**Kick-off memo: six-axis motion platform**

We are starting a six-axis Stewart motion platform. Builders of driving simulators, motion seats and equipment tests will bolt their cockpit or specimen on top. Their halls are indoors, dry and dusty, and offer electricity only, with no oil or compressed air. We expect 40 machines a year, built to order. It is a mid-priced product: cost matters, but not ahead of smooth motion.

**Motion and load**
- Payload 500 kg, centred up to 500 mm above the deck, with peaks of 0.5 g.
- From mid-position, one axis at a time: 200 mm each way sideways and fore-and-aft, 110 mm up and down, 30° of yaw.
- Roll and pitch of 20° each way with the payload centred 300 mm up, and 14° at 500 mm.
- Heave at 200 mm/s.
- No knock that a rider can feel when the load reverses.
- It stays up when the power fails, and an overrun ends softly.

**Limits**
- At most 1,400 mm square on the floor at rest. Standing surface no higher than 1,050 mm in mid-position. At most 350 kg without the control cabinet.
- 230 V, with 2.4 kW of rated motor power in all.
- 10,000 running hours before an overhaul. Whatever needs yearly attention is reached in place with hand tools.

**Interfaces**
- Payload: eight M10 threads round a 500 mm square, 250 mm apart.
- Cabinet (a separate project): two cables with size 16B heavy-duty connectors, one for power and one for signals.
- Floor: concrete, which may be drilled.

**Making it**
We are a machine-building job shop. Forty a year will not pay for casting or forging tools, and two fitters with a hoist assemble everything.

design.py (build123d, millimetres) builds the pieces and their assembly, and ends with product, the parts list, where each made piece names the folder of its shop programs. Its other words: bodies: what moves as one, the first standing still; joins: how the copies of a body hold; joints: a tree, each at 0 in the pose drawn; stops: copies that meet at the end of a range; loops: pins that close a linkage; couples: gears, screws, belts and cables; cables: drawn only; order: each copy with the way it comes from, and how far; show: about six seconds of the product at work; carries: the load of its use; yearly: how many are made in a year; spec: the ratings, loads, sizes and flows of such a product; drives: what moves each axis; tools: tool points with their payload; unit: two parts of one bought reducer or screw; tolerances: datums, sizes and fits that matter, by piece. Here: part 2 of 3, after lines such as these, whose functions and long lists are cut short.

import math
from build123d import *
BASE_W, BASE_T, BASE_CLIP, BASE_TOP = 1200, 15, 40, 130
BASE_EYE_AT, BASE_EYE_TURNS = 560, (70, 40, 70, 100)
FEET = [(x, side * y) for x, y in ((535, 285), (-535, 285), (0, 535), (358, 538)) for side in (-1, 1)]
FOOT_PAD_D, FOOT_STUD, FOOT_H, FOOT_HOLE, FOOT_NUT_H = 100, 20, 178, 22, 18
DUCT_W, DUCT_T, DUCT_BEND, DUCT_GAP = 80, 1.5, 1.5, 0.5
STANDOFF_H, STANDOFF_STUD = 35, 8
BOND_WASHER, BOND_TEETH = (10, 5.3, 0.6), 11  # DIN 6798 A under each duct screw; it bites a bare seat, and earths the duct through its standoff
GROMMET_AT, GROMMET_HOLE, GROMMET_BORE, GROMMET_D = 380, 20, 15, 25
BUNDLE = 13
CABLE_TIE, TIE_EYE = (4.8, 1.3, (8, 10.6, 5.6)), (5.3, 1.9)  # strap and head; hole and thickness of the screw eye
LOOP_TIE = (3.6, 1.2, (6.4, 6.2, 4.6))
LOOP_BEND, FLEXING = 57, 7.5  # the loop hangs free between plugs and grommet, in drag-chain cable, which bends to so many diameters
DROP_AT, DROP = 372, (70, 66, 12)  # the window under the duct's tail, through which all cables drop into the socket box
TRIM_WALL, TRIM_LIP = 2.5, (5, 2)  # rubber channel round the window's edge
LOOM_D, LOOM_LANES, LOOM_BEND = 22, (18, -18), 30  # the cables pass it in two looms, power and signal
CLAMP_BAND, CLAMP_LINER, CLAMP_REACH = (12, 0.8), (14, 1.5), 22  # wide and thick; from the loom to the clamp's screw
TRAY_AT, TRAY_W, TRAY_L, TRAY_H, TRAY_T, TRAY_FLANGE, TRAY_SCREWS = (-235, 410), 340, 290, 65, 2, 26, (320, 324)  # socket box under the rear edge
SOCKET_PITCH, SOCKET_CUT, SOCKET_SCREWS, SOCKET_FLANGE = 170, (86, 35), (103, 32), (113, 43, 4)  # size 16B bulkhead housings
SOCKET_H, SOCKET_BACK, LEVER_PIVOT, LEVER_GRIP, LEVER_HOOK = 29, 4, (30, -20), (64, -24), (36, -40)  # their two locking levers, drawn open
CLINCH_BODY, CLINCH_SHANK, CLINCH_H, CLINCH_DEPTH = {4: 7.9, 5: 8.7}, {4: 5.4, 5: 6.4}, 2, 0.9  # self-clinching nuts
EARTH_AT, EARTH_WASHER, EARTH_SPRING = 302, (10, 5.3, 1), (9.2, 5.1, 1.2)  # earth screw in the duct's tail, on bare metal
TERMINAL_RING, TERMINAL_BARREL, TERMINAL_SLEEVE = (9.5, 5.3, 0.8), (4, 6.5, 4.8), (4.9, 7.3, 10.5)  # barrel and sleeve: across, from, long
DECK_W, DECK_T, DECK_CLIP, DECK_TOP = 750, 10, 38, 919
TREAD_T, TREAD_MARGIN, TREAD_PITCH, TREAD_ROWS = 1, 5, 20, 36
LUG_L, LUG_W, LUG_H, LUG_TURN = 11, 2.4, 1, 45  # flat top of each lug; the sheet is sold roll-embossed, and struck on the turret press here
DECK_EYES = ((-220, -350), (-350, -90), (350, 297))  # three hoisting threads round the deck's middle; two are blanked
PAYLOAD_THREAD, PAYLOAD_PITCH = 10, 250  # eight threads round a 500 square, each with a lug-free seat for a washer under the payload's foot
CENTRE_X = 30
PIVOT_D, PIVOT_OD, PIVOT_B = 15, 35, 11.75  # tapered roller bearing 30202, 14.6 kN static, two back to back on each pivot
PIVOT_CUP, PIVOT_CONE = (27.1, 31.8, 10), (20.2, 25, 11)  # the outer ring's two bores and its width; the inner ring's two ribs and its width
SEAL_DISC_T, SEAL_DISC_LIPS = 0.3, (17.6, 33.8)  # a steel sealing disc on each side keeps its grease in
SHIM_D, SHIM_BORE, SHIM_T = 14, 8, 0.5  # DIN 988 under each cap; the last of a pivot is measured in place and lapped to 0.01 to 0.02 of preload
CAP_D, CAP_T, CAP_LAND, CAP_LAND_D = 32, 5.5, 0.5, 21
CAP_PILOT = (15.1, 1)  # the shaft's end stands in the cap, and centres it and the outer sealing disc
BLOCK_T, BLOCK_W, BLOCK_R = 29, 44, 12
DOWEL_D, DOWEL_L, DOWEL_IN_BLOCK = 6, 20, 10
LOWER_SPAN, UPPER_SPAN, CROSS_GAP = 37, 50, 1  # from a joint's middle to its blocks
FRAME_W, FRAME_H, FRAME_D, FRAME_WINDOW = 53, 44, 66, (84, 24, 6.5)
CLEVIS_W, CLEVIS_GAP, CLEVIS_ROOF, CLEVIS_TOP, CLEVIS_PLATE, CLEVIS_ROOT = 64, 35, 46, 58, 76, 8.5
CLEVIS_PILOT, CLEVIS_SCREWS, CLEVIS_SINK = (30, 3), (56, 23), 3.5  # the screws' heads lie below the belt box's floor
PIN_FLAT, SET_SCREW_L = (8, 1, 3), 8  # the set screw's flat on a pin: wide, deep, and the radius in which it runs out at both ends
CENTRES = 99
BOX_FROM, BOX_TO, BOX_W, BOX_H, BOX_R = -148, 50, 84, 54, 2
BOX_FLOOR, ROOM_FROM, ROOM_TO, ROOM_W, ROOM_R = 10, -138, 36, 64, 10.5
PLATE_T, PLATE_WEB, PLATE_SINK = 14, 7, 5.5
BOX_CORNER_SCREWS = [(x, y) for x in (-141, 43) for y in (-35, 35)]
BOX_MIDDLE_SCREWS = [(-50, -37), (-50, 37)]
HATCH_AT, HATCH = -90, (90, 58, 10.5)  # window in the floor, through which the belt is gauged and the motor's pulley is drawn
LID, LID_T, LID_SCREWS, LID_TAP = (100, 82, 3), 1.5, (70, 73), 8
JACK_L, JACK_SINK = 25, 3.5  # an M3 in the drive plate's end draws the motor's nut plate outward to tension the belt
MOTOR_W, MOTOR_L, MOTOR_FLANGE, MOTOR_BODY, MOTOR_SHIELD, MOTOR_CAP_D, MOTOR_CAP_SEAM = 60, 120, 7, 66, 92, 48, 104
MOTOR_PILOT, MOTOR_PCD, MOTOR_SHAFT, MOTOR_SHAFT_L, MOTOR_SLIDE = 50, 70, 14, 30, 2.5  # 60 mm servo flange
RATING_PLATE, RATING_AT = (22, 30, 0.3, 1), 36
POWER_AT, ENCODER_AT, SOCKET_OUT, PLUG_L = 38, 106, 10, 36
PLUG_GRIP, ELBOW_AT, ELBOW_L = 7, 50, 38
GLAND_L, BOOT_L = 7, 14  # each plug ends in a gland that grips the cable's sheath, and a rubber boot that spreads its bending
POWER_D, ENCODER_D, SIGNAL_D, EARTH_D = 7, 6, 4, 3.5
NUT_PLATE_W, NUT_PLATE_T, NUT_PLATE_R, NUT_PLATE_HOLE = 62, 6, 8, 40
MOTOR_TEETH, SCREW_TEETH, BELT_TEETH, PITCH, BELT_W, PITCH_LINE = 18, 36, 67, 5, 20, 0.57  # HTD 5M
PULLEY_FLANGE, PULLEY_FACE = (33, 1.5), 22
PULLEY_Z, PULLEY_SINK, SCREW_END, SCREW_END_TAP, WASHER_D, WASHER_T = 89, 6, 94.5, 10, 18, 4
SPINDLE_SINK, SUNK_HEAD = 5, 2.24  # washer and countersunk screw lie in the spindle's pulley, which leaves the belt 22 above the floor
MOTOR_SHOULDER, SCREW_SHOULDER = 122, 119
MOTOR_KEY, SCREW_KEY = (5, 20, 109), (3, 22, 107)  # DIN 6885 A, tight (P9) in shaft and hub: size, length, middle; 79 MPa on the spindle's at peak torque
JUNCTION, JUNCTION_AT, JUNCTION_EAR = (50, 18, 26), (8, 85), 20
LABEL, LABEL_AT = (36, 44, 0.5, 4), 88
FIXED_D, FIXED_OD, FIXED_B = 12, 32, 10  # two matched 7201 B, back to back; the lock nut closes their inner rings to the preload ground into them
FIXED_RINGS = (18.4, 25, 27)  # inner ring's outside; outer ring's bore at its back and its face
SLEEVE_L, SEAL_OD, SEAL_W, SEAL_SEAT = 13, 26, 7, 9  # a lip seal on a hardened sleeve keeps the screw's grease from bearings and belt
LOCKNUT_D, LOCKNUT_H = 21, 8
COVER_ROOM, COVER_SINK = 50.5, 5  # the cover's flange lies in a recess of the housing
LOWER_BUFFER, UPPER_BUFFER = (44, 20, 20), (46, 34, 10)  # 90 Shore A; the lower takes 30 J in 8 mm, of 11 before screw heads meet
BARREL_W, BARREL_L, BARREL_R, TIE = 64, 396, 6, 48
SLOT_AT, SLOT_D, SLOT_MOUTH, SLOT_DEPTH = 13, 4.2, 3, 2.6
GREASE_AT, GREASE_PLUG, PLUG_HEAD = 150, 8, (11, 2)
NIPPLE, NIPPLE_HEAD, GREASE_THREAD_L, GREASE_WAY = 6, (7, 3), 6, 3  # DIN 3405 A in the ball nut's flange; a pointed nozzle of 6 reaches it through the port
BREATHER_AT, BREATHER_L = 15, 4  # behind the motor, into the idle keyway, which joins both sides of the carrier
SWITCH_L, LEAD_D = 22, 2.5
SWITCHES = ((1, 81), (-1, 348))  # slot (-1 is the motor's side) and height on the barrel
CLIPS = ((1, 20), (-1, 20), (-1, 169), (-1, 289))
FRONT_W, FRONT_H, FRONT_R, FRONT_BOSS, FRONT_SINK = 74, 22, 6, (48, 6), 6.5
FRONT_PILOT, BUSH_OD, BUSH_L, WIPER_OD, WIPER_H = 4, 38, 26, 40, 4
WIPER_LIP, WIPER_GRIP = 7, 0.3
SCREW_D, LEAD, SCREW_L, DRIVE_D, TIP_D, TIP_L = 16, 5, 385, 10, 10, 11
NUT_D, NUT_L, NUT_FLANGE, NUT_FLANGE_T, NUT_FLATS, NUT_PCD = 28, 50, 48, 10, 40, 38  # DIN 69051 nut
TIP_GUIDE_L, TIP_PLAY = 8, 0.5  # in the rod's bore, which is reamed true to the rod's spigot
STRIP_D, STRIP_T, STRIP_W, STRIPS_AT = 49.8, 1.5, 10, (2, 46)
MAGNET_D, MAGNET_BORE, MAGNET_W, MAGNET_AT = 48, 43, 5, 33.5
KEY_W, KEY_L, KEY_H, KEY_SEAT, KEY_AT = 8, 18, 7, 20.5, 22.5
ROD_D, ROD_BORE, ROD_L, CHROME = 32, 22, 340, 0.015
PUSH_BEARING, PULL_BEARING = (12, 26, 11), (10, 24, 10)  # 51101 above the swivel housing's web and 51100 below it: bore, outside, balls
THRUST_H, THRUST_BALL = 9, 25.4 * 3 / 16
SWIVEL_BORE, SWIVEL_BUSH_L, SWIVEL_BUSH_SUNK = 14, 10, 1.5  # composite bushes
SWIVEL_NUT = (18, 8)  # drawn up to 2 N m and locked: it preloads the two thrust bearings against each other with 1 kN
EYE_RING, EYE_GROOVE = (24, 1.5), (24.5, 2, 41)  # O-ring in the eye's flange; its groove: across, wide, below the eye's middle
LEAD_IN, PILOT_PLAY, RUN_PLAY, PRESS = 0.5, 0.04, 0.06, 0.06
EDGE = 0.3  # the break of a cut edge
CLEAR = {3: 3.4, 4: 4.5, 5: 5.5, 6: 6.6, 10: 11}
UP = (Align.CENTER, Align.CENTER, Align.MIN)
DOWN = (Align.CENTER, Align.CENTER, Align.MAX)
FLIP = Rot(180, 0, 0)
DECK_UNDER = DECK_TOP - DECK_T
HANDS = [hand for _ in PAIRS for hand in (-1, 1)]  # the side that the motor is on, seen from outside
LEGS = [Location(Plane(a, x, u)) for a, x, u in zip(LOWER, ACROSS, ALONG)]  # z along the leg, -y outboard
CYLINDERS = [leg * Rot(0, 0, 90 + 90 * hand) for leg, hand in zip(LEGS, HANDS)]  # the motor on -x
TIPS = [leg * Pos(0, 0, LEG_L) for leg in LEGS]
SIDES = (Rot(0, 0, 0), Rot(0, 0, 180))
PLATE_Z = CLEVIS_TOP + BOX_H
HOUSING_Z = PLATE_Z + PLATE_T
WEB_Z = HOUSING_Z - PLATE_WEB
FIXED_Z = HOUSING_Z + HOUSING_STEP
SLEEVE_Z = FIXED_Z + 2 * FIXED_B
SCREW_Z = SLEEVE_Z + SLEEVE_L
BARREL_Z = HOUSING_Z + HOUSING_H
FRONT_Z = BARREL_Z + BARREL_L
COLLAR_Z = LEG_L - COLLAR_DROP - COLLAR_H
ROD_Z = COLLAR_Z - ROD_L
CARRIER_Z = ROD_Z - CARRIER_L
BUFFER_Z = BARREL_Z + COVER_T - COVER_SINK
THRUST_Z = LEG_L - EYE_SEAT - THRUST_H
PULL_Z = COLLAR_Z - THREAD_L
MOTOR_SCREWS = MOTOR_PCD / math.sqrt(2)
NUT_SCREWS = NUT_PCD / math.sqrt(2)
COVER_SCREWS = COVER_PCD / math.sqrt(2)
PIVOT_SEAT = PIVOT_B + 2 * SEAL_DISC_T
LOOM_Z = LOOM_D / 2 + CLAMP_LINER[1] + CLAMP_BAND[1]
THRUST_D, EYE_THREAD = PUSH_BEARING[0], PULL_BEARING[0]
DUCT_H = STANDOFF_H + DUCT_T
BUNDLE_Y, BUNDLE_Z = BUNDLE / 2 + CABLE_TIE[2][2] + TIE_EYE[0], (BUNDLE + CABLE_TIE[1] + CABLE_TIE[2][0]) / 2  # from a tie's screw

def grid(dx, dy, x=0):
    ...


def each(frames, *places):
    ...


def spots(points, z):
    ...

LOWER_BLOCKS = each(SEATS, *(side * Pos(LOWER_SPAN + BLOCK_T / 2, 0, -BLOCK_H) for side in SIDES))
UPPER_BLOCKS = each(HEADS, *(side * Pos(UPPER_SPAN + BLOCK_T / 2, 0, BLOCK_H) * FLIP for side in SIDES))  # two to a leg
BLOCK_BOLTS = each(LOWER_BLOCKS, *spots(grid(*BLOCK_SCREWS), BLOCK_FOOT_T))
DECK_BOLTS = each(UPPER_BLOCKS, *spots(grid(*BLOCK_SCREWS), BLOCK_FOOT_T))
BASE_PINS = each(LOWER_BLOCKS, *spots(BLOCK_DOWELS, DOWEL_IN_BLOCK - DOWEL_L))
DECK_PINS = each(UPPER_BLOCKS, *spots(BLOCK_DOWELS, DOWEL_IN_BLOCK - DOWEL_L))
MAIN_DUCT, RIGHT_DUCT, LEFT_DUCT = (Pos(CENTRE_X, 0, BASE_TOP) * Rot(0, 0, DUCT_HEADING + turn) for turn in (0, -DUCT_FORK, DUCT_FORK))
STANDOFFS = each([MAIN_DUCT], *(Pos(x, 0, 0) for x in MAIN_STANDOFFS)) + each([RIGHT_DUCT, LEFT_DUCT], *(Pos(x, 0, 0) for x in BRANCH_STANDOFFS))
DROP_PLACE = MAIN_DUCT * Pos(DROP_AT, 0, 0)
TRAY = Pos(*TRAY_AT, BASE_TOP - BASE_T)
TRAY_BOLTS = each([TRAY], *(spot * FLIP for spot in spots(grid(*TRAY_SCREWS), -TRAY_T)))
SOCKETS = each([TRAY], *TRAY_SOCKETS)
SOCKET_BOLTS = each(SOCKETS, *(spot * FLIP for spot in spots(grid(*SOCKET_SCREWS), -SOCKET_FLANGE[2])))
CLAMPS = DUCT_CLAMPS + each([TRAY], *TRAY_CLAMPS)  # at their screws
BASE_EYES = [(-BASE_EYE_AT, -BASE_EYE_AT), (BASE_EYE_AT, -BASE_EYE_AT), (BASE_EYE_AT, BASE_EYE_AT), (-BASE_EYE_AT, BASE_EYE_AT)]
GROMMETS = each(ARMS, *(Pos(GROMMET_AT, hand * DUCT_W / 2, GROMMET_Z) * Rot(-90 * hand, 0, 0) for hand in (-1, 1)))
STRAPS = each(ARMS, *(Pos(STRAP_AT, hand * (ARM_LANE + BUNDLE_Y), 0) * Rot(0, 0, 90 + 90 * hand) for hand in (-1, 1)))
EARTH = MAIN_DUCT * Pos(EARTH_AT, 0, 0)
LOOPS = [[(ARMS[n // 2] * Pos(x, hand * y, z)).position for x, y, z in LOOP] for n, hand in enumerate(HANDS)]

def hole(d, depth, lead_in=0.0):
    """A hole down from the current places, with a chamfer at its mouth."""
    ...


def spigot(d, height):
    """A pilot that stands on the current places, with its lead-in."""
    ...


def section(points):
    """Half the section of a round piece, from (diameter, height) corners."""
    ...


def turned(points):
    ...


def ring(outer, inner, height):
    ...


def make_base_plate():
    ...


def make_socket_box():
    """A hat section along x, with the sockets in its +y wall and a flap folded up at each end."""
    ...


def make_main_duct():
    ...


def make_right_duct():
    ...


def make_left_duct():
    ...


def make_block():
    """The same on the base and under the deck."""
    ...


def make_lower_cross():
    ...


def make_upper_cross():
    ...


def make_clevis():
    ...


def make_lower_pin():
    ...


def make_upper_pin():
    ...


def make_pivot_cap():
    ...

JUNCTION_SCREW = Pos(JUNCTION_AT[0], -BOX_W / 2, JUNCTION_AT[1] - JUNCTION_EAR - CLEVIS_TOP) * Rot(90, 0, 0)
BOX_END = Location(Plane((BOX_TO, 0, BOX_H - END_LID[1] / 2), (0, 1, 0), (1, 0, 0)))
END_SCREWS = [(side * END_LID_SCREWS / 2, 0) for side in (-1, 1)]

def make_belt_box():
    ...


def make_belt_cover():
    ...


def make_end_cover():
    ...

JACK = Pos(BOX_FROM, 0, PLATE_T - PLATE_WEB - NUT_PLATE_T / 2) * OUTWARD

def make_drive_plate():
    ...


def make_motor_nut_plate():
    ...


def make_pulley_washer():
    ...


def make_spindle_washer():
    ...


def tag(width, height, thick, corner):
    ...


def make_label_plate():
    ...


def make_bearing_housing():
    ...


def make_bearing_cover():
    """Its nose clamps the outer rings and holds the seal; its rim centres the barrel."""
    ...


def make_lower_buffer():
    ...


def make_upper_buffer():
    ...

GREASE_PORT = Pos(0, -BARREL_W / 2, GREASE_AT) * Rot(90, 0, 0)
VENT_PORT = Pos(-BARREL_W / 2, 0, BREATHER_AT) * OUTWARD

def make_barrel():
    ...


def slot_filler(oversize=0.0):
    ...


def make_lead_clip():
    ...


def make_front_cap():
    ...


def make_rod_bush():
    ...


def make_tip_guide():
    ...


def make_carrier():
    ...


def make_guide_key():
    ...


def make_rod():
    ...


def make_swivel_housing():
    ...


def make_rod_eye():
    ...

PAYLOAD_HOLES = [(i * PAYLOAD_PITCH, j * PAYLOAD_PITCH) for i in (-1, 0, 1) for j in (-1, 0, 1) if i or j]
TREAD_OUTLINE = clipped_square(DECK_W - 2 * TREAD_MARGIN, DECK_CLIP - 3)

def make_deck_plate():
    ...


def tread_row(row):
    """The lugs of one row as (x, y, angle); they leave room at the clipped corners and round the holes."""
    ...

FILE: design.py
def make_tread_sheet():
    """A flat blank whose two skins carry the embossed lugs, row by row."""
    with BuildPart() as lug:
        with BuildSketch():
            Rectangle(LUG_L + 2 * LUG_H, LUG_W + 2 * LUG_H)
        extrude(amount=LUG_H, taper=45)
    with BuildPart() as blank:
        with BuildSketch():
            Polygon(*TREAD_OUTLINE, align=None)
            with Locations(*DECK_EYES):
                Circle(CLEAR[6] / 2, mode=Mode.SUBTRACT)
            with Locations(*PAYLOAD_HOLES):
                Circle(CLEAR[PAYLOAD_THREAD] / 2, mode=Mode.SUBTRACT)
        extrude(amount=TREAD_T)
        chamfer(blank.faces().sort_by(Axis.Z)[-1].edges(), EDGE)
    foot, *flanks = lug.faces().sort_by(Axis.Z)
    under, *faces, top = blank.faces().sort_by(Axis.Z)
    cuts = [-DECK_W, *((row - TREAD_ROWS / 2) * TREAD_PITCH for row in range(1, TREAD_ROWS)), DECK_W]
    for skin, z in ((under, 0), (top, TREAD_T)):
        for row, (low, high) in enumerate(zip(cuts, cuts[1:])):
            strip = skin.intersect(Solid.make_box(2 * DECK_W, high - low, DECK_T, Plane((-DECK_W, low, -1)))).faces()[0]
            places = [Location((x, y, z), angle) for x, y, angle in tread_row(row)]
            faces.append(Face(strip.outer_wire(), [*strip.inner_wires(), *(place * foot.outer_wire() for place in places)]))
            faces += [place * flank for place in places for flank in flanks]
    return Solid(Shell(faces))


# ================================================================ bought parts
def key_socket(top, across, depth):
    with BuildSketch(Plane.XY.offset(top)) as socket:
        RegularPolygon(across / 2, 6, major_radius=False)
    return extrude(socket.sketch, -depth, mode=Mode.SUBTRACT)


def shank(d, length):
    tip = min(0.12 * d, 0.6)
    return [(0, -length), (d - 2 * tip, -length), (d, tip - length)]


def make_cap_screw(d, length):
    """ISO 4762"""
    head, key = {3: (5.5, 2.5), 4: (7, 3), 5: (8.5, 4), 6: (10, 5)}[d]
    with BuildPart() as screw:
        revolve(section([*shank(d, length), (d, 0), (head, 0), (head, 0.9 * d), (0.9 * head, d), (0, d)]), Axis.Z)
        key_socket(d, key, 0.55 * d)
    return screw.part


def make_button_screw(d, length):
    """ISO 7380"""
    head, key, high = {3: (5.7, 2), 5: (9.5, 3), 6: (10.5, 4)}[d] + (0.55 * d,)
    with BuildPart() as screw:
        revolve(section([*shank(d, length), (d, 0), (head, 0), (head, 0.15 * high), (0.9 * head, 0.4 * high), (0.45 * head, high), (0, high)]), Axis.Z)
        key_socket(high, key, 0.6 * high)
    return screw.part


def make_countersunk_screw(d, length):
    """ISO 10642"""
    head = SUNK_HEAD * d
    with BuildPart() as screw:
        revolve(section([*shank(d, length), (d, (d - head) / 2), (head, 0), (0, 0)]), Axis.Z)
        key_socket(0, {4: 2.5}[d], 0.45 * d)
    return screw.part


def make_set_screw(d, length):
    """ISO 4026"""
    with BuildPart() as screw:
        revolve(section([*shank(d, length), (d, 0), (0, 0)]), Axis.Z)
        key_socket(0, d / 2, 0.39 * length)
    return screw.part


def make_nut(d, across, height):
    """ISO 4032"""
    corner = across / math.cos(math.radians(30))
    bevel = (corner - across) * 0.4
    with BuildPart() as nut:
        with BuildSketch():
            RegularPolygon(across / 2, 6, major_radius=False)
        extrude(amount=height)
        revolve(section([(d, 0), (across - 0.1, 0), (corner + 0.1, bevel), (corner + 0.1, height - bevel), (across - 0.1, height), (d, height)]), Axis.Z, mode=Mode.INTERSECT)
    return nut.part


def make_dowel():
    return turned([(0, 0), (DOWEL_D - 1.2, 0), (DOWEL_D, 0.6), (DOWEL_D, DOWEL_L - 0.6), (DOWEL_D - 1.2, DOWEL_L), (0, DOWEL_L)])


def make_clinch_nut(d):
    body, neck = CLINCH_BODY[d], CLINCH_SHANK[d]
    return turned([(d, -CLINCH_DEPTH), (neck, -CLINCH_DEPTH), (neck, 0), (body, 0), (body, CLINCH_H), (d, CLINCH_H)])


def make_serrated_washer():
    """Its teeth are drawn pressed flat"""
    outer, inner, thick = BOND_WASHER
    with BuildPart() as washer:
        add(ring(*BOND_WASHER))
        with PolarLocations(outer / 2, BOND_TEETH):
            Box((outer - inner) / 2, thick, thick, align=UP, mode=Mode.SUBTRACT)
    return washer.part


def make_foot():
    with BuildPart() as foot:
        revolve(section([(0, 0), (FOOT_PAD_D, 0), (FOOT_PAD_D, 5), (FOOT_PAD_D - 4, 7), (66, 8), (34, 22), (FOOT_STUD, 22), (FOOT_STUD, FOOT_H - 2), (FOOT_STUD - 4, FOOT_H), (0, FOOT_H)]), Axis.Z)
        with BuildSketch(Plane.XY.offset(22)):
            RegularPolygon(12, 6, major_radius=False)
        extrude(amount=12)
        with PolarLocations(40, 3, start_angle=-60):
            Hole(4.5)
    return foot.part


def make_eye_bolt(d, length, collar, outer, inner, height):
    wire = (outer - inner) / 2
    with BuildPart() as bolt:
        revolve(section([*shank(d, length), (d, 0), (collar, 0), (collar, 0.35 * wire), (0.55 * wire, height - outer + 0.8 * wire), (0, height - outer + 0.8 * wire)]), Axis.Z)
        with Locations(Pos(0, 0, height - outer / 2) * Rot(90, 0, 0)):
            Torus((outer - wire) / 2, wire / 2)
    return bolt.part


def make_standoff():
    with BuildPart() as standoff:
        with BuildSketch():
            RegularPolygon(4, 6, major_radius=False)
        extrude(amount=STANDOFF_H)
        revolve(section([*shank(5, STANDOFF_STUD), (5, 0), (0, 0)]), Axis.Z)
        with Locations((0, 0, STANDOFF_H)):
            hole(5, 12)
    return standoff.part


def make_grommet():
    inner, outer, t, lip = GROMMET_BORE, GROMMET_D, DUCT_T, 2
    with BuildPart() as grommet:
        with BuildSketch(Plane.XZ) as half:
            Polygon(*[(d / 2, z) for d, z in ((inner, -t - lip), (outer, -t - lip), (outer, -t), (GROMMET_HOLE, -t), (GROMMET_HOLE, 0), (outer, 0), (outer, lip), (inner, lip))], align=None)
            fillet(half.vertices().group_by(Axis.X)[-1], 0.4 * lip)
            fillet(half.vertices().group_by(Axis.X)[0], 0.2 * lip)
        revolve(axis=Axis.Z)
    return grommet.part


def make_edge_trim():
    lip, thick = TRIM_LIP

    def window(grown):
        length, width, corner = DROP
        return length + 2 * grown, width + 2 * grown, corner + grown

    with BuildPart() as trim:
        with BuildSketch():
            RectangleRounded(*DROP)
        extrude(amount=-BASE_T)
        with BuildSketch(Plane.XY, Plane.XY.offset(-BASE_T - thick)):
            RectangleRounded(*window(lip))
        extrude(amount=thick)
        with BuildSketch(Plane.XY.offset(thick)):
            RectangleRounded(*window(-TRIM_WALL))
        extrude(amount=-BASE_T - 2 * thick, mode=Mode.SUBTRACT)
        under, *_, top = trim.faces().sort_by(Axis.Z)
        fillet([edge for face in (under, top) for edge in face.inner_wires()[0].edges()], TRIM_WALL)
    return trim.part


def round_loom(inner, width, thick):
    """A strip round a loom that runs along y, beside the screw at the origin."""
    with BuildSketch(Plane.XZ) as strip:
        with Locations((-CLAMP_REACH, LOOM_Z)):
            Circle(inner / 2 + thick)
            Circle(inner / 2, mode=Mode.SUBTRACT)
    return extrude(strip.sketch, width / 2, both=True)


def make_clamp_band():
    """Its two ends are drawn as one tab"""
    (width, thick), inner = CLAMP_BAND, LOOM_D + 2 * CLAMP_LINER[1]
    with BuildPart() as band:
        with BuildSketch():
            Circle(width / 2)
            Rectangle(CLAMP_REACH, width, align=(Align.MAX, Align.CENTER))
            Circle(CLEAR[5] / 2, mode=Mode.SUBTRACT)
        extrude(amount=2 * thick)
        with Locations(Pos(-CLAMP_REACH, 0, LOOM_Z) * Rot(90, 0, 0)):
            Cylinder(inner / 2, width, mode=Mode.SUBTRACT)
        round_loom(inner, *CLAMP_BAND)
    return band.part


def make_clamp_liner():
    with BuildPart() as liner:
        round_loom(LOOM_D, *CLAMP_LINER)
    return liner.part


def make_cable_tie(width, thick, head, eye=None):
    r, (head_l, _, head_h) = BUNDLE / 2, head
    with BuildPart() as tie:
        with Locations((-r - thick / 2, 0, -r - head_h / 2)):
            Box(*head)
            fillet(tie.edges().filter_by(Axis.Z), head_l / 5)
            fillet(tie.faces().sort_by(Axis.Z)[0].edges(), thick / 3)
            Box(thick * 2, width + 0.6, head_h, mode=Mode.SUBTRACT)  # the slot for the tail
            Box(thick, width, head_h)  # the tail, cut flush
        with BuildSketch(Plane.XZ):  # the strap leaves the head sideways and comes back down into it
            Circle(r + thick)
            with Locations((-(r + thick) / 2, -(r + thick) / 2)):
                Rectangle(r + thick, r + thick)
            Circle(r, mode=Mode.SUBTRACT)
            with Locations((-r / 2, -r / 2)):
                Rectangle(r, r, mode=Mode.SUBTRACT)
        extrude(amount=width / 2, both=True)
        if eye:  # the screw eye below the head, its back flush with the head's side, so that the tail runs along the wall
            bore, eye_t = eye
            with BuildSketch(Plane((-r - thick / 2 - head_l / 2, 0, -r - head_h - bore), (0, 1, 0), (1, 0, 0))):
                Circle(bore)
                with Locations((0, bore / 2 + 0.5)):
                    Rectangle(1.4 * bore, bore + 1)
                Circle(bore / 2, mode=Mode.SUBTRACT)
            extrude(amount=eye_t)
    return tie.part


def crimp_tube(outer, start, length, inner):
    with BuildSketch(Plane.YZ.offset(start)) as tube:
        with Locations((0, TERMINAL_BARREL[0] / 2)):
            Circle(outer / 2)
            Circle(inner / 2, mode=Mode.SUBTRACT)
    return extrude(tube.sketch, length)


def make_earth_terminal():
    (outer, inner, thick), (barrel, start, _) = TERMINAL_RING, TERMINAL_BARREL
    with BuildPart() as terminal:
        with BuildSketch():
            Circle(outer / 2)
            Rectangle(start + 0.6, 0.85 * barrel, align=(Align.MIN, Align.CENTER))
            Circle(inner / 2, mode=Mode.SUBTRACT)
        extrude(amount=thick)
        crimp_tube(*TERMINAL_BARREL, barrel - 2 * thick)
    return terminal.part


def make_earth_sleeve():
    with BuildPart() as sleeve:
        crimp_tube(*TERMINAL_SLEEVE, TERMINAL_BARREL[0] + 0.06)
    return sleeve.part


def make_socket(columns, rows):
    length, width, flange = SOCKET_FLANGE
    with BuildPart() as socket:
        with BuildSketch():
            RectangleRounded(length, width, 4)
            with GridLocations(*SOCKET_SCREWS, 2, 2):
                Circle(CLEAR[4] / 2, mode=Mode.SUBTRACT)
        extrude(amount=-flange)
        with BuildSketch():
            RectangleRounded(length - 20, width, 4)
        extrude(amount=-SOCKET_H)
        with BuildSketch():
            RectangleRounded(SOCKET_CUT[0] - 8, SOCKET_CUT[1] - 1, 3)
        extrude(amount=SOCKET_BACK)
        with Locations((0, 0, -SOCKET_H)):
            Box(SOCKET_CUT[0] - 8, SOCKET_CUT[1] - 1, 8, align=UP, mode=Mode.SUBTRACT)
            with GridLocations(64 / columns, 26 / rows, columns, rows):
                Box(1.6, 1.6, 14, align=UP, mode=Mode.SUBTRACT)
        with BuildSketch(*(side * Pos(0, -width / 2, 0) * Rot(90, 0, 0) for side in SIDES)):  # the levers' cheeks, as one piece with the housing
            for end in (-1, 1):
                pivot, grip, hook = (Vector(end * x, z) for x, z in (LEVER_PIVOT, LEVER_GRIP, LEVER_HOOK))
                for tip in (grip, hook):
                    SlotCenterPoint((pivot + tip) / 2, tip, 10)
                with Locations(hook - Vector(end * 3, 0)):  # the claw for the hood's peg
                    SlotCenterToCenter(6, 4, mode=Mode.SUBTRACT)
        extrude(amount=1.5)
        with Locations(*(side * Pos(LEVER_GRIP[0], 0, LEVER_GRIP[1]) * Rot(90, 0, 0) for side in SIDES)):
            Cylinder(3, width)
    return socket.part


def make_pivot_outer():
    """Its broad back lies on z = 0."""
    back, face, width = PIVOT_CUP
    return turned([(back, 0), (PIVOT_OD, 0), (PIVOT_OD, width), (face, width)])


def make_pivot_inner():
    """As it lies in the outer ring, with its rollers and cage as one band"""
    (back, face, cup), (small_rib, large_rib, width), gap = PIVOT_CUP, PIVOT_CONE, 0.05
    start = 0.2 * cup
    rollers = [(back + (face - back) * z / cup - gap, z) for z in (start, cup)]
    return turned([(PIVOT_D, PIVOT_B - width), (small_rib, PIVOT_B - width), (small_rib, start), *rollers, (large_rib, cup), (large_rib, PIVOT_B), (PIVOT_D, PIVOT_B)])


def make_inner_disc():
    """Clamped behind the outer ring; its lip runs on the inner ring's face."""
    t, lip, rim = SEAL_DISC_T, SEAL_DISC_LIPS[0], PIVOT_OD - 0.1
    high = t + PIVOT_B - PIVOT_CONE[2]
    return turned([(lip, 0), (rim, 0), (rim, t), (lip + 2 * t, t), (lip + 2 * t, high), (lip, high)])


def make_outer_disc():
    """Clamped under the cap; its lip runs on the outer ring's face."""
    t, lip, bore = SEAL_DISC_T, SEAL_DISC_LIPS[1], CAP_PILOT[0]
    deep = t + PIVOT_B - PIVOT_CUP[2]
    return turned([(bore, 0), (bore, -t), (lip - 2 * t, -t), (lip - 2 * t, -deep), (lip, -deep), (lip, 0)])


def make_fixed_outer():
    """Its broad back lies on z = 0; balls, cage and both seals as one band"""
    (inner, back, face), gap, sunk = FIXED_RINGS, 0.2, 0.6
    return turned([(inner + gap, sunk), (back, sunk), (back, 0), (FIXED_OD, 0), (FIXED_OD, FIXED_B), (face, FIXED_B), (face, FIXED_B - sunk), (inner + gap, FIXED_B - sunk)])


def make_fixed_inner():
    return ring(FIXED_RINGS[0], FIXED_D, FIXED_B)


def make_locknut(bore, outer, height):
    with BuildPart() as nut:
        add(ring(outer, bore, height))
        with PolarLocations(outer / 2, 4):
            Box(4, 3, 2 * height, mode=Mode.SUBTRACT)
    return nut.part


def make_spindle_seal():
    """Its open side, with the garter spring, faces the grease at +z."""
    r, room, w = SCREW_D / 2, (SEAL_OD - SCREW_D) / 2, SEAL_W
    case = [(0.93, 0), (1, 0.1), (1, 0.9), (0.93, 1), (0.76, 1), (0.72, 0.95), (0.72, 0.28)]
    lip = [(0.3, 0.28), (0.25, 0.42), (0.3, 0.56), (0.3, 0.76), (0.36, 0.8), (0.36, 0.88), (0.3, 0.95), (0.23, 0.95), (0, 0.72), (0.205, 0.28), (0.22, 0)]
    with BuildPart() as seal:
        with BuildSketch(Plane.XZ):
            Polygon(*[(r + a * room, b * w) for a, b in case], *[(r + a * w, b * w) for a, b in lip], align=None)
            with Locations((r + 0.34 * w, 0.66 * w)):
                Circle(0.07 * w)
        revolve(axis=Axis.Z)
    return seal.part


def keyway(shaft, key, z):
    size, length, _ = key
    with BuildSketch(Plane.YZ.offset(shaft / 2 - 0.6 * size)) as slot:
        with Locations((0, z)):
            SlotOverall(length, size, rotation=90)
    return extrude(slot.sketch, size, mode=Mode.SUBTRACT)


def make_parallel_key(key):
    size, length, _ = key
    with BuildPart() as piece:
        with BuildSketch():
            SlotOverall(length, size)
        extrude(amount=size)
    return piece.part


def make_ball_screw():
    end, shoulder, tip = SCREW_END - SCREW_Z, SCREW_SHOULDER - SCREW_Z, SCREW_L + TIP_GUIDE_L
    with BuildPart() as screw:
        revolve(section([(0, end), (DRIVE_D - 1, end), (DRIVE_D, end + 0.5), (DRIVE_D, shoulder), (FIXED_D, shoulder), (FIXED_D, 0), (SCREW_D, 0), (SCREW_D, SCREW_L), (TIP_D, SCREW_L),
                         (TIP_D, tip), (8, tip), (8, tip + 1.05), (TIP_D, tip + 1.05), (TIP_D, SCREW_L + TIP_L), (0, SCREW_L + TIP_L)]), Axis.Z)
        keyway(DRIVE_D, SCREW_KEY, SCREW_KEY[2] - SCREW_Z)
        with Locations(Pos(0, 0, end) * FLIP):
            hole(4, SCREW_END_TAP)
    return screw.part


NIPPLE_SEAT = Pos(0, -NUT_FLATS / 2, -NUT_FLANGE_T / 2) * Rot(90, 0, 0)


def make_ball_nut():
    with BuildPart() as nut:
        with BuildSketch():
            Circle(NUT_FLANGE / 2)
            Rectangle(NUT_FLANGE, NUT_FLATS, mode=Mode.INTERSECT)
            with Locations(*grid(NUT_SCREWS, NUT_SCREWS), (-NUT_PCD / 2, 0), (NUT_PCD / 2, 0)):
                Circle(CLEAR[5] / 2, mode=Mode.SUBTRACT)
        extrude(amount=-NUT_FLANGE_T)
        spigot(NUT_D - 0.02, NUT_L - NUT_FLANGE_T)
        Hole(SCREW_D / 2)
        with Locations(NIPPLE_SEAT):
            hole(NIPPLE, GREASE_THREAD_L + 2)
            hole(GREASE_WAY, NUT_FLATS / 2)
    return nut.part


def make_grease_nipple():
    """Its ball and spring are left out"""
    across, high = NIPPLE_HEAD
    with BuildPart() as nipple:
        with BuildSketch():
            RegularPolygon(across / 2, 6, major_radius=False)
        extrude(amount=high)
        revolve(section([*shank(NIPPLE, GREASE_THREAD_L), (NIPPLE, 0), (0, 0)]), Axis.Z)
        with Locations((0, 0, high)):
            hole(2, high + GREASE_THREAD_L, 1.5)  # the funnel
    return nipple.part


def make_port_plug():
    head, high = PLUG_HEAD
    with BuildPart() as plug:
        revolve(section([*shank(GREASE_PLUG, GREASE_THREAD_L), (GREASE_PLUG, 0), (head, 0), (head, high - LEAD_IN), (head - 2 * LEAD_IN, high), (0, high)]), Axis.Z)
        key_socket(high, GREASE_PLUG / 2, 2 * high)
    return plug.part


def make_tip_clip():
    with BuildPart() as clip:
        add(ring(16, 8, 1))
        Box(16, 6.8, 2, align=(Align.MIN, Align.CENTER, Align.CENTER), mode=Mode.SUBTRACT)
    return clip.part


def make_split_ring(outer, inner, width):
    with BuildPart() as strip:
        add(ring(outer, inner, width))
        Box(outer, 1.5, 2 * width, align=(Align.MAX, Align.CENTER, Align.CENTER), mode=Mode.SUBTRACT)
    return strip.part


def make_wiper():
    """Its lip is drawn free, smaller than the rod; case and lip as one piece"""
    lip = ROD_D - 2 * WIPER_GRIP
    return turned([(ROD_D + 2, 0), (WIPER_OD, 0), (WIPER_OD, WIPER_H), (ROD_D + 3.5, WIPER_H), (ROD_D + 1.5, WIPER_LIP), (lip, WIPER_LIP), (lip, WIPER_LIP - 0.5), (ROD_D + 2, 2)])


def make_o_ring(bore, cord):
    with BuildPart() as seal:
        Torus((bore + cord) / 2, cord / 2)
    return seal.part


def thrust_washer(bore, outside, track):
    with BuildPart() as washer:
        add(ring(outside, bore, (THRUST_H - 0.55 * THRUST_BALL) / 2))
        fillet(washer.edges().filter_by(GeomType.CIRCLE).group_by(Axis.Z)[0], 0.3)
        with Locations((0, 0, THRUST_H / 2 + 0.02 * THRUST_BALL - 0.02)):
            Torus(track, 0.52 * THRUST_BALL, mode=Mode.SUBTRACT)
    return washer.part


def make_thrust_housing_washer(bore, outside, _):
    return thrust_washer(bore + 1, outside, (bore + outside) / 4)


def make_thrust_shaft_washer(bore, outside, _):
    return thrust_washer(bore, outside - 0.2, (bore + outside) / 4)


def make_thrust_balls(bore, outside, count):
    track = (bore + outside) / 4
    with BuildPart() as balls:
        Cylinder(track + 0.58 * THRUST_BALL, 0.35 * THRUST_BALL)  # the cage
        Cylinder(track - 0.58 * THRUST_BALL, THRUST_H, mode=Mode.SUBTRACT)
        with PolarLocations(track, count):
            Sphere(THRUST_BALL / 2)
    return balls.part


def pitch_radius(teeth):
    return teeth * PITCH / (2 * math.pi)


def make_pulley(teeth, bore, key, shoulder, flanged):
    """The flanged pulley has a groove over its keyway, the plain one a tooth."""
    flange, flange_t = PULLEY_FLANGE
    tip, height = pitch_radius(teeth) - PITCH_LINE - 0.01, shoulder - PULLEY_Z
    with BuildPart() as pulley:
        with BuildSketch(Plane.XY.offset(flange_t)):
            Circle(tip)
            with PolarLocations(tip, teeth, start_angle=0 if flanged else 180 / teeth):
                RectangleRounded(4.32, 3.25, 1.48, mode=Mode.SUBTRACT)
        extrude(amount=PULLEY_FACE)
        if flanged:
            with Locations((0, 0, 0), (0, 0, flange_t + PULLEY_FACE)):
                Cylinder(flange / 2, flange_t, align=UP)
        with Locations((0, 0, flange_t)):
            Cylinder(bore / 2 + 4 if flanged else bore, height - flange_t, align=UP)
        with Locations(FLIP):
            hole(bore, height)
            hole(WASHER_D + 1, PULLEY_SINK if flanged else SPINDLE_SINK)
        Box(bore / 2 + 0.46 * key[0], key[0], height, align=(Align.MIN, Align.CENTER, Align.MIN), mode=Mode.SUBTRACT)
    return pulley.part


SMALL_R, LARGE_R = pitch_radius(MOTOR_TEETH), pitch_radius(SCREW_TEETH)
BELT_SLANT = math.asin((LARGE_R - SMALL_R) / CENTRES)
SMALL_WRAP, BELT_SPAN, LARGE_WRAP = SMALL_R * (math.pi / 2 - BELT_SLANT), CENTRES * math.cos(BELT_SLANT), LARGE_R * (math.pi / 2 + BELT_SLANT)
HALF_BELT = SMALL_WRAP + BELT_SPAN + LARGE_WRAP


def belt_point(s, out):
    """The point s along the pitch line, either way from behind the motor's pulley, and out beyond it."""
    along = min(max(abs(s) - SMALL_WRAP, 0), BELT_SPAN) / BELT_SPAN
    angle = min(abs(s), SMALL_WRAP) / SMALL_R + max(abs(s) - SMALL_WRAP - BELT_SPAN, 0) / LARGE_R
    radius = SMALL_R + (LARGE_R - SMALL_R) * along + out
    return CENTRES * (along - 1) - radius * math.cos(angle), math.copysign(radius * math.sin(angle), s)


def make_belt():
    back, tooth = 1.15, [(-1.6, 0), (-1.25, 1.35), (-0.6, 1.94), (0.6, 1.94), (1.25, 1.35), (1.6, 0)]
    places = [k * 2 * HALF_BELT / BELT_TEETH for k in range(-(BELT_TEETH // 2), BELT_TEETH // 2 + 1)]
    ends = [belt_point(s, back) for s in (-SMALL_WRAP, 0, SMALL_WRAP, SMALL_WRAP + BELT_SPAN, HALF_BELT, -SMALL_WRAP - BELT_SPAN)]
    with BuildPart() as belt:
        with BuildSketch():
            with BuildLine():
                ThreePointArc(*ends[:3])
                Line(ends[2], ends[3])
                ThreePointArc(*ends[3:])
                Line(ends[5], ends[0])
            make_face()
            Polygon(*reversed([belt_point(s + u, -PITCH_LINE - deep) for s in places for u, deep in tooth]), align=None, mode=Mode.SUBTRACT)
        extrude(amount=BELT_W / 2, both=True)
    return belt.part

MOTOR_SOCKETS = [(Pos(0, MOTOR_W / 2 + SOCKET_OUT, z) * Rot(-90, 0, 0), d) for z, d in ((POWER_AT, 15), (ENCODER_AT, 12))]


def make_motor_case():
    with BuildPart() as motor:
        with BuildSketch():
            RectangleRounded(MOTOR_W, MOTOR_W, 5)
            with GridLocations(MOTOR_SCREWS, MOTOR_SCREWS, 2, 2):
                Circle(CLEAR[5] / 2, mode=Mode.SUBTRACT)
        extrude(amount=MOTOR_FLANGE)
        for low, high, width in ((MOTOR_FLANGE, MOTOR_BODY, MOTOR_W), (MOTOR_BODY, MOTOR_BODY + 2, MOTOR_W - 3), (MOTOR_BODY + 2, MOTOR_SHIELD, MOTOR_W)):  # stator, seam and brake housing
            with BuildSketch(Plane.XY.offset(low)):
                Rectangle(width, width)
                with GridLocations(MOTOR_W + 1, MOTOR_W + 1, 2, 2):  # flutes for the flange screws
                    RectangleRounded(22, 22, 5, mode=Mode.SUBTRACT)
            extrude(amount=high - low)
        with Locations((0, 0, MOTOR_BODY + 5)), PolarLocations(MOTOR_W / 2, 3, start_angle=180, angular_range=270), Locations((0, -10), (0, 10)):
            Box(3, 15, MOTOR_SHIELD - MOTOR_BODY - 9, align=UP, mode=Mode.SUBTRACT)
        revolve(section([(0, MOTOR_SHIELD), (MOTOR_CAP_D + 8, MOTOR_SHIELD), (MOTOR_CAP_D + 8, MOTOR_SHIELD + 5), (MOTOR_CAP_D + 1, MOTOR_SHIELD + 7), (MOTOR_CAP_D - 1, MOTOR_L - 3), (MOTOR_CAP_D - 7, MOTOR_L), (0, MOTOR_L)]), Axis.Z)
        with Locations((0, 0, MOTOR_CAP_SEAM)):
            add(ring(MOTOR_W, MOTOR_CAP_D - 2, 1), mode=Mode.SUBTRACT)
        with Locations((0, 0, MOTOR_SHIELD)), PolarLocations(MOTOR_CAP_D / 2 + 3, 3, start_angle=180, angular_range=270):  # the encoder cap's screws on their bosses
            Cylinder(2.5, 9, align=UP)
        with Locations((0, 0, MOTOR_SHIELD)):
            Box(22, MOTOR_W / 2, MOTOR_L - MOTOR_SHIELD - 2, align=(Align.CENTER, Align.MIN, Align.MIN))
        for place, d in MOTOR_SOCKETS:
            with Locations(place):
                Cylinder(d / 2, SOCKET_OUT, align=DOWN)
        with Locations(FLIP):
            spigot(MOTOR_PILOT, 3)
        with Locations(Pos(0, 0, -3) * FLIP):
            hole(17.2, 15)
    return motor.part


def make_motor_shaft():
    shoulder = MOTOR_SHOULDER - HOUSING_Z
    with BuildPart() as shaft:
        revolve(section([*shank(MOTOR_SHAFT, MOTOR_SHAFT_L), (MOTOR_SHAFT, shoulder), (17.1, shoulder), (17.1, 11.9), (0, 11.9)]), Axis.Z)
        keyway(MOTOR_SHAFT, MOTOR_KEY, MOTOR_KEY[2] - HOUSING_Z)
        with Locations(Pos(0, 0, -MOTOR_SHAFT_L) * FLIP):
            hole(5, 12)
    return shaft.part


def plug_body(d, length):
    return [(0, 0), (d, 0), (d, -PLUG_GRIP), (d + 4, -PLUG_GRIP), (d + 4, 2), (d + 1, 3), (d + 1, length - 1), (d - 1, length), (0, length)]


def plug_outlet(d, cable, length):
    """Neck, gland nut and boot, along z."""
    with BuildPart() as outlet:
        revolve(section([(0, 0), (d - 1, 0), (d - 1, length - BOOT_L), (cable + 4, length - BOOT_L), (cable + 1.5, length), (0, length)]), Axis.Z)
        with BuildSketch(Plane.XY.offset(length - BOOT_L)):
            RegularPolygon(d / 2, 6, major_radius=False)
        extrude(amount=-GLAND_L)
    return outlet.part


def make_power_plug():
    d = MOTOR_SOCKETS[0][1]
    with BuildPart() as plug:
        revolve(section(plug_body(d, ELBOW_AT + 9)), Axis.Z)
        with Locations(Pos(0, 0, ELBOW_AT) * Rot(-90, 0, 0)):
            add(plug_outlet(d, POWER_D, ELBOW_L))
    return plug.part


def make_encoder_plug():
    d, body = MOTOR_SOCKETS[1][1], PLUG_L - BOOT_L - GLAND_L - 1
    with BuildPart() as plug:
        revolve(section(plug_body(d, body)), Axis.Z)
        with Locations((0, 0, body)):
            add(plug_outlet(d, ENCODER_D, PLUG_L - body))
    return plug.part


def make_switch():
    with BuildPart() as switch:
        extrude(slot_filler(), SWITCH_L / 2, both=True)
        with Locations(Pos(0, -SLOT_DEPTH - 0.3, 0) * Rot(90, 0, 0)):  # lamp
            hole(2, 0.4)
    return switch.part


def make_junction_box():
    length, depth, height = JUNCTION
    with BuildPart() as box:
        with BuildSketch():
            with Locations((0, JUNCTION_EAR)):
                RectangleRounded(length, height, 4)
        extrude(amount=depth)
        fillet(box.edges().group_by(Axis.Z)[-1], 2.5)
        with BuildSketch():
            with Locations((0, 5)):
                SlotCenterToCenter(10, 10, rotation=90)
            Circle(CLEAR[3] / 2, mode=Mode.SUBTRACT)
        extrude(amount=3)
    return box.part


def make_breather():
    with BuildPart() as breather:
        with BuildSketch():
            RegularPolygon(4, 6, major_radius=False)
        extrude(amount=4)
        revolve(section([*shank(5, BREATHER_L), (5, 0), (0, 0)]), Axis.Z)
        with Locations(Pos(0, 0, -BREATHER_L) * FLIP):
            hole(2.5, BREATHER_L + 3)
    return breather.part


# ================================================================ places of the copies
def pivot_ends(n):
    """The eight bearing mouths of leg n, z outward: lower lean, lower swing, upper swing, upper lean."""
    outward, sideways = Rot(0, 90, 0), Rot(-90, 0, 0)
    ends = ((LEGS[n], Pos(LOWER_SPAN + BLOCK_T, 0, 0) * outward), (LEGS[n], Pos(0, CLEVIS_W / 2, 0) * sideways),
            (TIPS[n], Pos(0, FRAME_W / 2, 0) * sideways), (TIPS[n], Pos(UPPER_SPAN + BLOCK_T, 0, 0) * outward))
    return [frame * side * end for frame, end in ends for side in SIDES]


def slot_place(n, slot, height):
    return LEGS[n] * Pos(-HANDS[n] * slot * SLOT_AT, SLOT_DEPTH - BARREL_W / 2, BARREL_Z + height)


def lift(z):
    return Pos(0, 0, z)


def headings(corners):
    return [(b - a).normalized() for a, b in zip(corners, corners[1:])]


def rounding(before, after, radius):
    """From a cable's corner to where its bend begins."""
    return radius * math.tan(math.radians(before.get_angle(after)) / 2)


def loop_ties(n):
    """One in the middle of each straight run of a leg's cable loop but the last."""
    corners, ways = LOOPS[n], headings(LOOPS[n])
    bends = [0, *(rounding(a, b, LOOP_BEND) for a, b in zip(ways, ways[1:]))]
    for a, b, way, start, end in zip(corners, corners[1:], ways, bends, bends[1:]):
        across = Vector(0, 0, 1).cross(way).normalized()
        yield Location(Plane((a + b + way * (start - end)) / 2, across, across.cross(way)))


SIX = range(6)
LOOP_TIES = [tie for n in SIX for tie in loop_ties(n)]
FIXED_PAIR = each(CYLINDERS, lift(FIXED_Z + FIXED_B) * FLIP, lift(FIXED_Z + FIXED_B))
PUSH_SEATS, PULL_SEATS = each(LEGS, lift(THRUST_Z)), each(LEGS, lift(PULL_Z) * FLIP)
PIVOTS = [end for n in SIX for end in pivot_ends(n)]
MOTORS = [leg * Pos(hand * CENTRES, 0, HOUSING_Z) for leg, hand in zip(LEGS, HANDS)]
MOTOR_AXIS = Pos(-CENTRES, 0, 0)
KEY_TURN = Rot(0, 90, 0)
SET_SCREW = lift(PIVOT_D / 2 - PIN_FLAT[1] + SET_SCREW_L)
JUNCTIONS = each(LEGS, lift(CLEVIS_TOP) * JUNCTION_SCREW)
END_COVERS = each(CYLINDERS, lift(CLEVIS_TOP) * BOX_END)
DECK = Pos(CENTRE_X, 0, DECK_UNDER)
TERMINAL = EARTH * lift(EARTH_WASHER[2])

if __name__ == "__main__":
    def copies(piece, places):
        return [place * piece for place in places]

    cap_screw = {size: make_cap_screw(*size) for size in ((3, JACK_L), (4, 12), (4, 16), (5, 12), (5, 20), (5, 25), (6, 20), (6, 30), (6, 70))}
    assembly = Compound(children=[
        lift(BASE_TOP) * make_base_plate(),  # Base plate-1
        *copies(make_foot(), spots(FEET, 0)),  # Levelling foot
        *copies(make_nut(FOOT_STUD, 30, FOOT_NUT_H), spots(FEET, BASE_TOP - BASE_T - FOOT_NUT_H) + spots(FEET, BASE_TOP)),  # Foot nut
        *copies(make_eye_bolt(10, 17, 25, 45, 25, 45), [spot * Rot(0, 0, turn) for spot, turn in zip(spots(BASE_EYES, BASE_TOP), BASE_EYE_TURNS)]),  # Base eye
        MAIN_DUCT * make_main_duct(),  # Main duct-1
        RIGHT_DUCT * make_right_duct(),  # Right duct-1
        LEFT_DUCT * make_left_duct(),  # Left duct-1
        *copies(make_standoff(), STANDOFFS),  # Duct standoff
        *copies(make_serrated_washer(), each(STANDOFFS, lift(DUCT_H))),  # Duct washer
        *copies(make_button_screw(5, 10), each(STANDOFFS, lift(DUCT_H + BOND_WASHER[2]))),  # Duct screw
        *copies(make_grommet(), GROMMETS),  # Grommet
        *copies(make_cable_tie(*CABLE_TIE, TIE_EYE), each(STRAPS, Location(Plane((0, BUNDLE_Y, BUNDLE_Z), (0, 0, 1), (0, 1, 0))))),  # Cable tie
        *copies(make_button_screw(5, 10), each(STRAPS, lift(TIE_EYE[1]))),  # Tie screw
        *copies(make_cable_tie(*LOOP_TIE), LOOP_TIES),  # Loop tie
        DROP_PLACE * make_edge_trim(),  # Edge trim-1
        *copies(make_clamp_band(), CLAMPS),  # Loom clamp
        *copies(make_clamp_liner(), CLAMPS),  # Loom clamp liner
        *copies(make_button_screw(5, 10), each(CLAMPS, lift(2 * CLAMP_BAND[1]))),  # Loom clamp screw
        *copies(make_clinch_nut(5), each(CLAMPS[2:], lift(-TRAY_T) * FLIP)),  # Loom clamp nut
        EARTH * ring(*EARTH_WASHER),  # Earth washer-1
        TERMINAL * make_earth_terminal(),  # Earth terminal-1
        TERMINAL * make_earth_sleeve(),  # Earth terminal sleeve-1
        TERMINAL * lift(TERMINAL_RING[2]) * make_split_ring(*EARTH_SPRING),  # Earth spring washer-1
        TERMINAL * lift(TERMINAL_RING[2] + EARTH_SPRING[2]) * make_button_screw(5, 10),  # Earth screw-1
        TRAY * make_socket_box(),  # Socket box-1
        *copies(make_button_screw(5, 10), TRAY_BOLTS),  # Socket box screw
        *copies(make_clinch_nut(4), each(SOCKETS, *spots(grid(*SOCKET_SCREWS), TRAY_T))),  # Socket nut
        SOCKETS[0] * make_socket(10, 4),  # Power socket-1
        SOCKETS[1] * make_socket(12, 6),  # Signal socket-1
        *copies(cap_screw[4, 12], SOCKET_BOLTS),  # Socket screw
        *copies(make_block(), LOWER_BLOCKS),  # Lower block
        *copies(cap_screw[6, 20], BLOCK_BOLTS),  # Block screw
        *copies(make_dowel(), BASE_PINS),  # Base dowel
        *copies(make_lower_cross(), each(LEGS, FLIP)),  # Lower cross
        *copies(make_lower_pin(), each(LEGS, Rot(-90, 0, 0))),  # Lower pin
        *copies(make_set_screw(6, SET_SCREW_L), [frame * SET_SCREW for pair in zip(each(LEGS, FLIP), TIPS) for frame in pair]),  # Pin set screw
        *copies(make_inner_disc(), each(PIVOTS, lift(-PIVOT_SEAT))),  # Inner sealing disc
        *copies(make_pivot_outer(), each(PIVOTS, lift(SEAL_DISC_T - PIVOT_SEAT))),  # Pivot bearing outer ring
        *copies(make_pivot_inner(), each(PIVOTS, lift(SEAL_DISC_T - PIVOT_SEAT))),  # Pivot bearing inner ring
        *copies(make_outer_disc(), PIVOTS),  # Outer sealing disc
        *copies(ring(SHIM_D, SHIM_BORE, SHIM_T), each(PIVOTS, lift(CAP_PILOT[1]))),  # Pivot shim
        *copies(make_pivot_cap(), PIVOTS),  # Pivot cap
        *copies(make_button_screw(6, 16), each(PIVOTS, lift(CAP_T))),  # Pivot screw with thread lock
        *copies(make_clevis(), LEGS),  # Clevis
        *copies(make_belt_box(), each(CYLINDERS, lift(CLEVIS_TOP))),  # Belt box
        *copies(make_button_screw(6, 16), each(CYLINDERS, *spots(grid(*CLEVIS_SCREWS), CLEVIS_TOP + BOX_FLOOR - CLEVIS_SINK))),  # Clevis screw with thread lock
        *copies(make_belt_cover(), each(CYLINDERS, Pos(HATCH_AT, 0, CLEVIS_TOP - LID_T))),  # Belt cover
        *copies(make_button_screw(3, 8), each(CYLINDERS, *(spot * FLIP for spot in spots(grid(*LID_SCREWS, HATCH_AT), CLEVIS_TOP - LID_T)))),  # Belt cover screw
        *copies(make_end_cover(), END_COVERS),  # End cover
        *copies(make_button_screw(3, 8), each(END_COVERS, *spots(END_SCREWS, LID_T))),  # End cover screw
        *copies(make_breather(), each(CYLINDERS, lift(BARREL_Z) * VENT_PORT)),  # Breather
        *copies(make_drive_plate(), each(CYLINDERS, lift(PLATE_Z))),  # Drive plate
        *copies(cap_screw[5, 20], each(CYLINDERS, *spots(BOX_CORNER_SCREWS, HOUSING_Z - PLATE_SINK))),  # Box corner screw
        *copies(cap_screw[5, 25], each(CYLINDERS, *spots(BOX_MIDDLE_SCREWS, HOUSING_Z))),  # Box middle screw
        *copies(make_motor_case(), MOTORS),  # Servo motor
        *copies(make_motor_shaft(), each(CYLINDERS, MOTOR_AXIS * lift(HOUSING_Z))),  # Servo motor shaft
        *copies(tag(*RATING_PLATE), each(MOTORS, Rot(0, 0, -90) * Pos(0, -MOTOR_W / 2, RATING_AT) * Rot(90, 0, 0))),  # Rating plate
        *copies(make_power_plug(), each(MOTORS, MOTOR_SOCKETS[0][0])),  # Power plug
        *copies(make_encoder_plug(), each(MOTORS, MOTOR_SOCKETS[1][0])),  # Encoder plug
        *copies(make_motor_nut_plate(), each(CYLINDERS, MOTOR_AXIS * lift(WEB_Z - NUT_PLATE_T))),  # Motor nut plate
        *copies(cap_screw[5, 20], each(MOTORS, *spots(grid(MOTOR_SCREWS, MOTOR_SCREWS), MOTOR_FLANGE))),  # Motor screw with thread lock
        *copies(cap_screw[3, JACK_L], each(CYLINDERS, lift(PLATE_Z) * JACK * lift(-JACK_SINK))),  # Tensioning screw
        *copies(make_parallel_key(MOTOR_KEY), each(CYLINDERS, MOTOR_AXIS * Pos(MOTOR_SHAFT / 2 - 0.6 * MOTOR_KEY[0], 0, MOTOR_KEY[2]) * KEY_TURN)),  # Motor key
        *copies(make_parallel_key(SCREW_KEY), each(CYLINDERS, Pos(DRIVE_D / 2 - 0.6 * SCREW_KEY[0], 0, SCREW_KEY[2]) * KEY_TURN)),  # Spindle key
        *copies(make_pulley(MOTOR_TEETH, MOTOR_SHAFT, MOTOR_KEY, MOTOR_SHOULDER, True), each(CYLINDERS, MOTOR_AXIS * lift(PULLEY_Z))),  # Motor pulley
        *copies(make_pulley(SCREW_TEETH, DRIVE_D, SCREW_KEY, SCREW_SHOULDER, False), each(CYLINDERS, lift(PULLEY_Z))),  # Spindle pulley
        *copies(make_pulley_washer(), each(CYLINDERS, MOTOR_AXIS * lift(PULLEY_Z + PULLEY_SINK) * FLIP)),  # Pulley washer
        *copies(cap_screw[5, 12], each(CYLINDERS, MOTOR_AXIS * lift(PULLEY_Z + PULLEY_SINK - WASHER_T) * FLIP)),  # Pulley screw with thread lock
        *copies(make_spindle_washer(), each(CYLINDERS, lift(PULLEY_Z + SPINDLE_SINK) * FLIP)),  # Spindle washer
        *copies(make_countersunk_screw(4, 12), each(CYLINDERS, lift(PULLEY_Z + SPINDLE_SINK - WASHER_T) * FLIP)),  # Spindle end screw with thread lock
        *copies(make_belt(), each(CYLINDERS, lift(PULLEY_Z + PULLEY_FLANGE[1] + PULLEY_FACE / 2))),  # Timing belt
        *copies(make_bearing_housing(), each(CYLINDERS, lift(HOUSING_Z))),  # Bearing housing
        *copies(make_fixed_outer(), FIXED_PAIR),  # Fixed bearing outer ring
        *copies(make_fixed_inner(), FIXED_PAIR),  # Fixed bearing inner ring
        *copies(make_locknut(FIXED_D, LOCKNUT_D, LOCKNUT_H), each(CYLINDERS, lift(FIXED_Z - LOCKNUT_H))),  # Bearing lock nut
        *copies(ring(SCREW_D, FIXED_D, SLEEVE_L), each(CYLINDERS, lift(SLEEVE_Z))),  # Seal sleeve
        *copies(make_spindle_seal(), each(CYLINDERS, lift(SLEEVE_Z + SEAL_SEAT - SEAL_W))),  # Spindle seal
        *copies(make_bearing_cover(), each(CYLINDERS, lift(BARREL_Z - COVER_SINK))),  # Bearing cover
        *copies(cap_screw[4, 16], each(CYLINDERS, *spots(grid(COVER_SCREWS, COVER_SCREWS), BUFFER_Z))),  # Cover screw with thread lock
        *copies(make_lower_buffer(), each(CYLINDERS, lift(BUFFER_Z))),  # Lower buffer
        *copies(make_ball_screw(), each(CYLINDERS, lift(SCREW_Z))),  # Ball screw
        *copies(make_ball_nut(), each(CYLINDERS, lift(CARRIER_Z))),  # Ball nut
        *copies(make_grease_nipple(), each(CYLINDERS, lift(CARRIER_Z) * NIPPLE_SEAT)),  # Grease nipple
        *copies(make_tip_guide(), each(CYLINDERS, lift(SCREW_Z + SCREW_L))),  # Tip guide
        *copies(make_tip_clip(), each(CYLINDERS, lift(SCREW_Z + SCREW_L + TIP_GUIDE_L))),  # Tip clip
        *copies(make_carrier(), each(CYLINDERS, lift(CARRIER_Z))),  # Nut carrier
        *copies(cap_screw[5, 20], each(CYLINDERS, *(spot * FLIP for spot in spots(grid(NUT_SCREWS, NUT_SCREWS), CARRIER_Z - NUT_FLANGE_T)))),  # Carrier screw with thread lock
        *copies(make_split_ring(STRIP_D, STRIP_D - 2 * STRIP_T, STRIP_W), each(CYLINDERS, *(lift(CARRIER_Z + z) for z in STRIPS_AT))),  # Guide strip
        *copies(make_split_ring(MAGNET_D, MAGNET_BORE, MAGNET_W), each(CYLINDERS, lift(CARRIER_Z + MAGNET_AT))),  # Magnet ring
        *copies(make_guide_key(), each(CYLINDERS, Pos(KEY_SEAT, 0, CARRIER_Z + KEY_AT) * KEY_TURN)),  # Guide key
        *copies(make_rod(), each(CYLINDERS, lift(ROD_Z))),  # Rod
        *copies(make_barrel(), each(CYLINDERS, lift(BARREL_Z))),  # Barrel
        *copies(cap_screw[6, 70], each(CYLINDERS, *(spot * FLIP for spot in spots(grid(TIE, TIE), WEB_Z)))),  # Barrel screw
        *copies(make_port_plug(), each(CYLINDERS, lift(BARREL_Z) * GREASE_PORT)),  # Grease port plug
        *copies(make_front_cap(), each(CYLINDERS, lift(FRONT_Z))),  # Front cap
        *copies(cap_screw[6, 30], each(CYLINDERS, *spots(grid(TIE, TIE), FRONT_Z + FRONT_H - FRONT_SINK))),  # Front cap screw
        *copies(make_rod_bush(), each(CYLINDERS, lift(FRONT_Z - FRONT_PILOT))),  # Rod bush
        *copies(make_upper_buffer(), each(CYLINDERS, lift(FRONT_Z - FRONT_PILOT - UPPER_BUFFER[2]))),  # Upper buffer
        *copies(make_wiper(), each(CYLINDERS, lift(FRONT_Z + FRONT_H + FRONT_BOSS[1] - WIPER_H))),  # Rod wiper
        *copies(make_switch(), [slot_place(n, *at) for n in SIX for at in SWITCHES]),  # Limit switch
        *copies(make_lead_clip(), [slot_place(n, *at) for n in SIX for at in CLIPS]),  # Lead clip
        *copies(make_junction_box(), JUNCTIONS),  # Junction box
        *copies(make_button_screw(3, 8), each(JUNCTIONS, lift(3))),  # Junction screw
        *copies(make_label_plate(), [leg * Pos(hand * CENTRES, -BOX_W / 2, LABEL_AT) * Rot(90, 0, 0) for leg, hand in zip(LEGS, HANDS)]),  # Label plate
        *copies(make_swivel_housing(), each(LEGS, lift(COLLAR_Z))),  # Swivel housing
        *copies(ring(SWIVEL_BORE, THRUST_D, SWIVEL_BUSH_L), each(LEGS, lift(THRUST_Z - SWIVEL_BUSH_SUNK - SWIVEL_BUSH_L), lift(PULL_Z + SWIVEL_BUSH_SUNK))),  # Swivel bush
        *copies(make_thrust_housing_washer(*PUSH_BEARING), PUSH_SEATS),  # Thrust bearing housing washer
        *copies(make_thrust_balls(*PUSH_BEARING), each(PUSH_SEATS, lift(THRUST_H / 2))),  # Thrust bearing balls
        *copies(make_thrust_shaft_washer(*PUSH_BEARING), each(PUSH_SEATS, lift(THRUST_H) * FLIP)),  # Thrust bearing shaft washer
        *copies(make_thrust_housing_washer(*PULL_BEARING), PULL_SEATS),  # Counter bearing housing washer
        *copies(make_thrust_balls(*PULL_BEARING), each(PULL_SEATS, lift(THRUST_H / 2))),  # Counter bearing balls
        *copies(make_thrust_shaft_washer(*PULL_BEARING), each(PULL_SEATS, lift(THRUST_H) * FLIP)),  # Counter bearing shaft washer
        *copies(make_rod_eye(), TIPS),  # Rod eye
        *copies(make_o_ring(*EYE_RING), each(TIPS, lift(-EYE_GROOVE[2]))),  # Swivel O-ring
        *copies(make_locknut(EYE_THREAD, *SWIVEL_NUT), each(PULL_SEATS, lift(THRUST_H))),  # Swivel nut
        *copies(make_upper_pin(), each(TIPS, Rot(90, 0, 0))),  # Upper pin
        *copies(make_upper_cross(), TIPS),  # Upper cross
        *copies(make_block(), UPPER_BLOCKS),  # Upper block
        *copies(make_dowel(), DECK_PINS),  # Deck dowel
        DECK * make_deck_plate(),  # Deck plate-1
        *copies(cap_screw[6, 20], DECK_BOLTS),  # Deck screw with thread lock
        DECK * lift(DECK_T) * make_tread_sheet(),  # Tread sheet-1
        DECK * Pos(*DECK_EYES[0], DECK_T + TREAD_T) * Rot(0, 0, 50) * make_eye_bolt(6, 11, 16, 28, 18, 32),  # Deck eye-1
        *copies(make_button_screw(6, 10), each([DECK], *spots(DECK_EYES[1:], DECK_T + TREAD_T))),  # Blanking screw
    ])


# ================================================================ the product
def of(piece, n, count=1, *which):
    """The copies of a piece on leg n, which has count of them; which picks some."""
    return [f"{piece}-{n * count + k + 1}" for k in which or range(count)]


def one(piece, n, count=1, k=0):
    return of(piece, n, count, k)[0]


def numbers(piece, count):
    return of(piece, 0, count)


def made(folder, material, finish, **more):
    return {"folder": folder, "material": material, "finish": finish, **more}
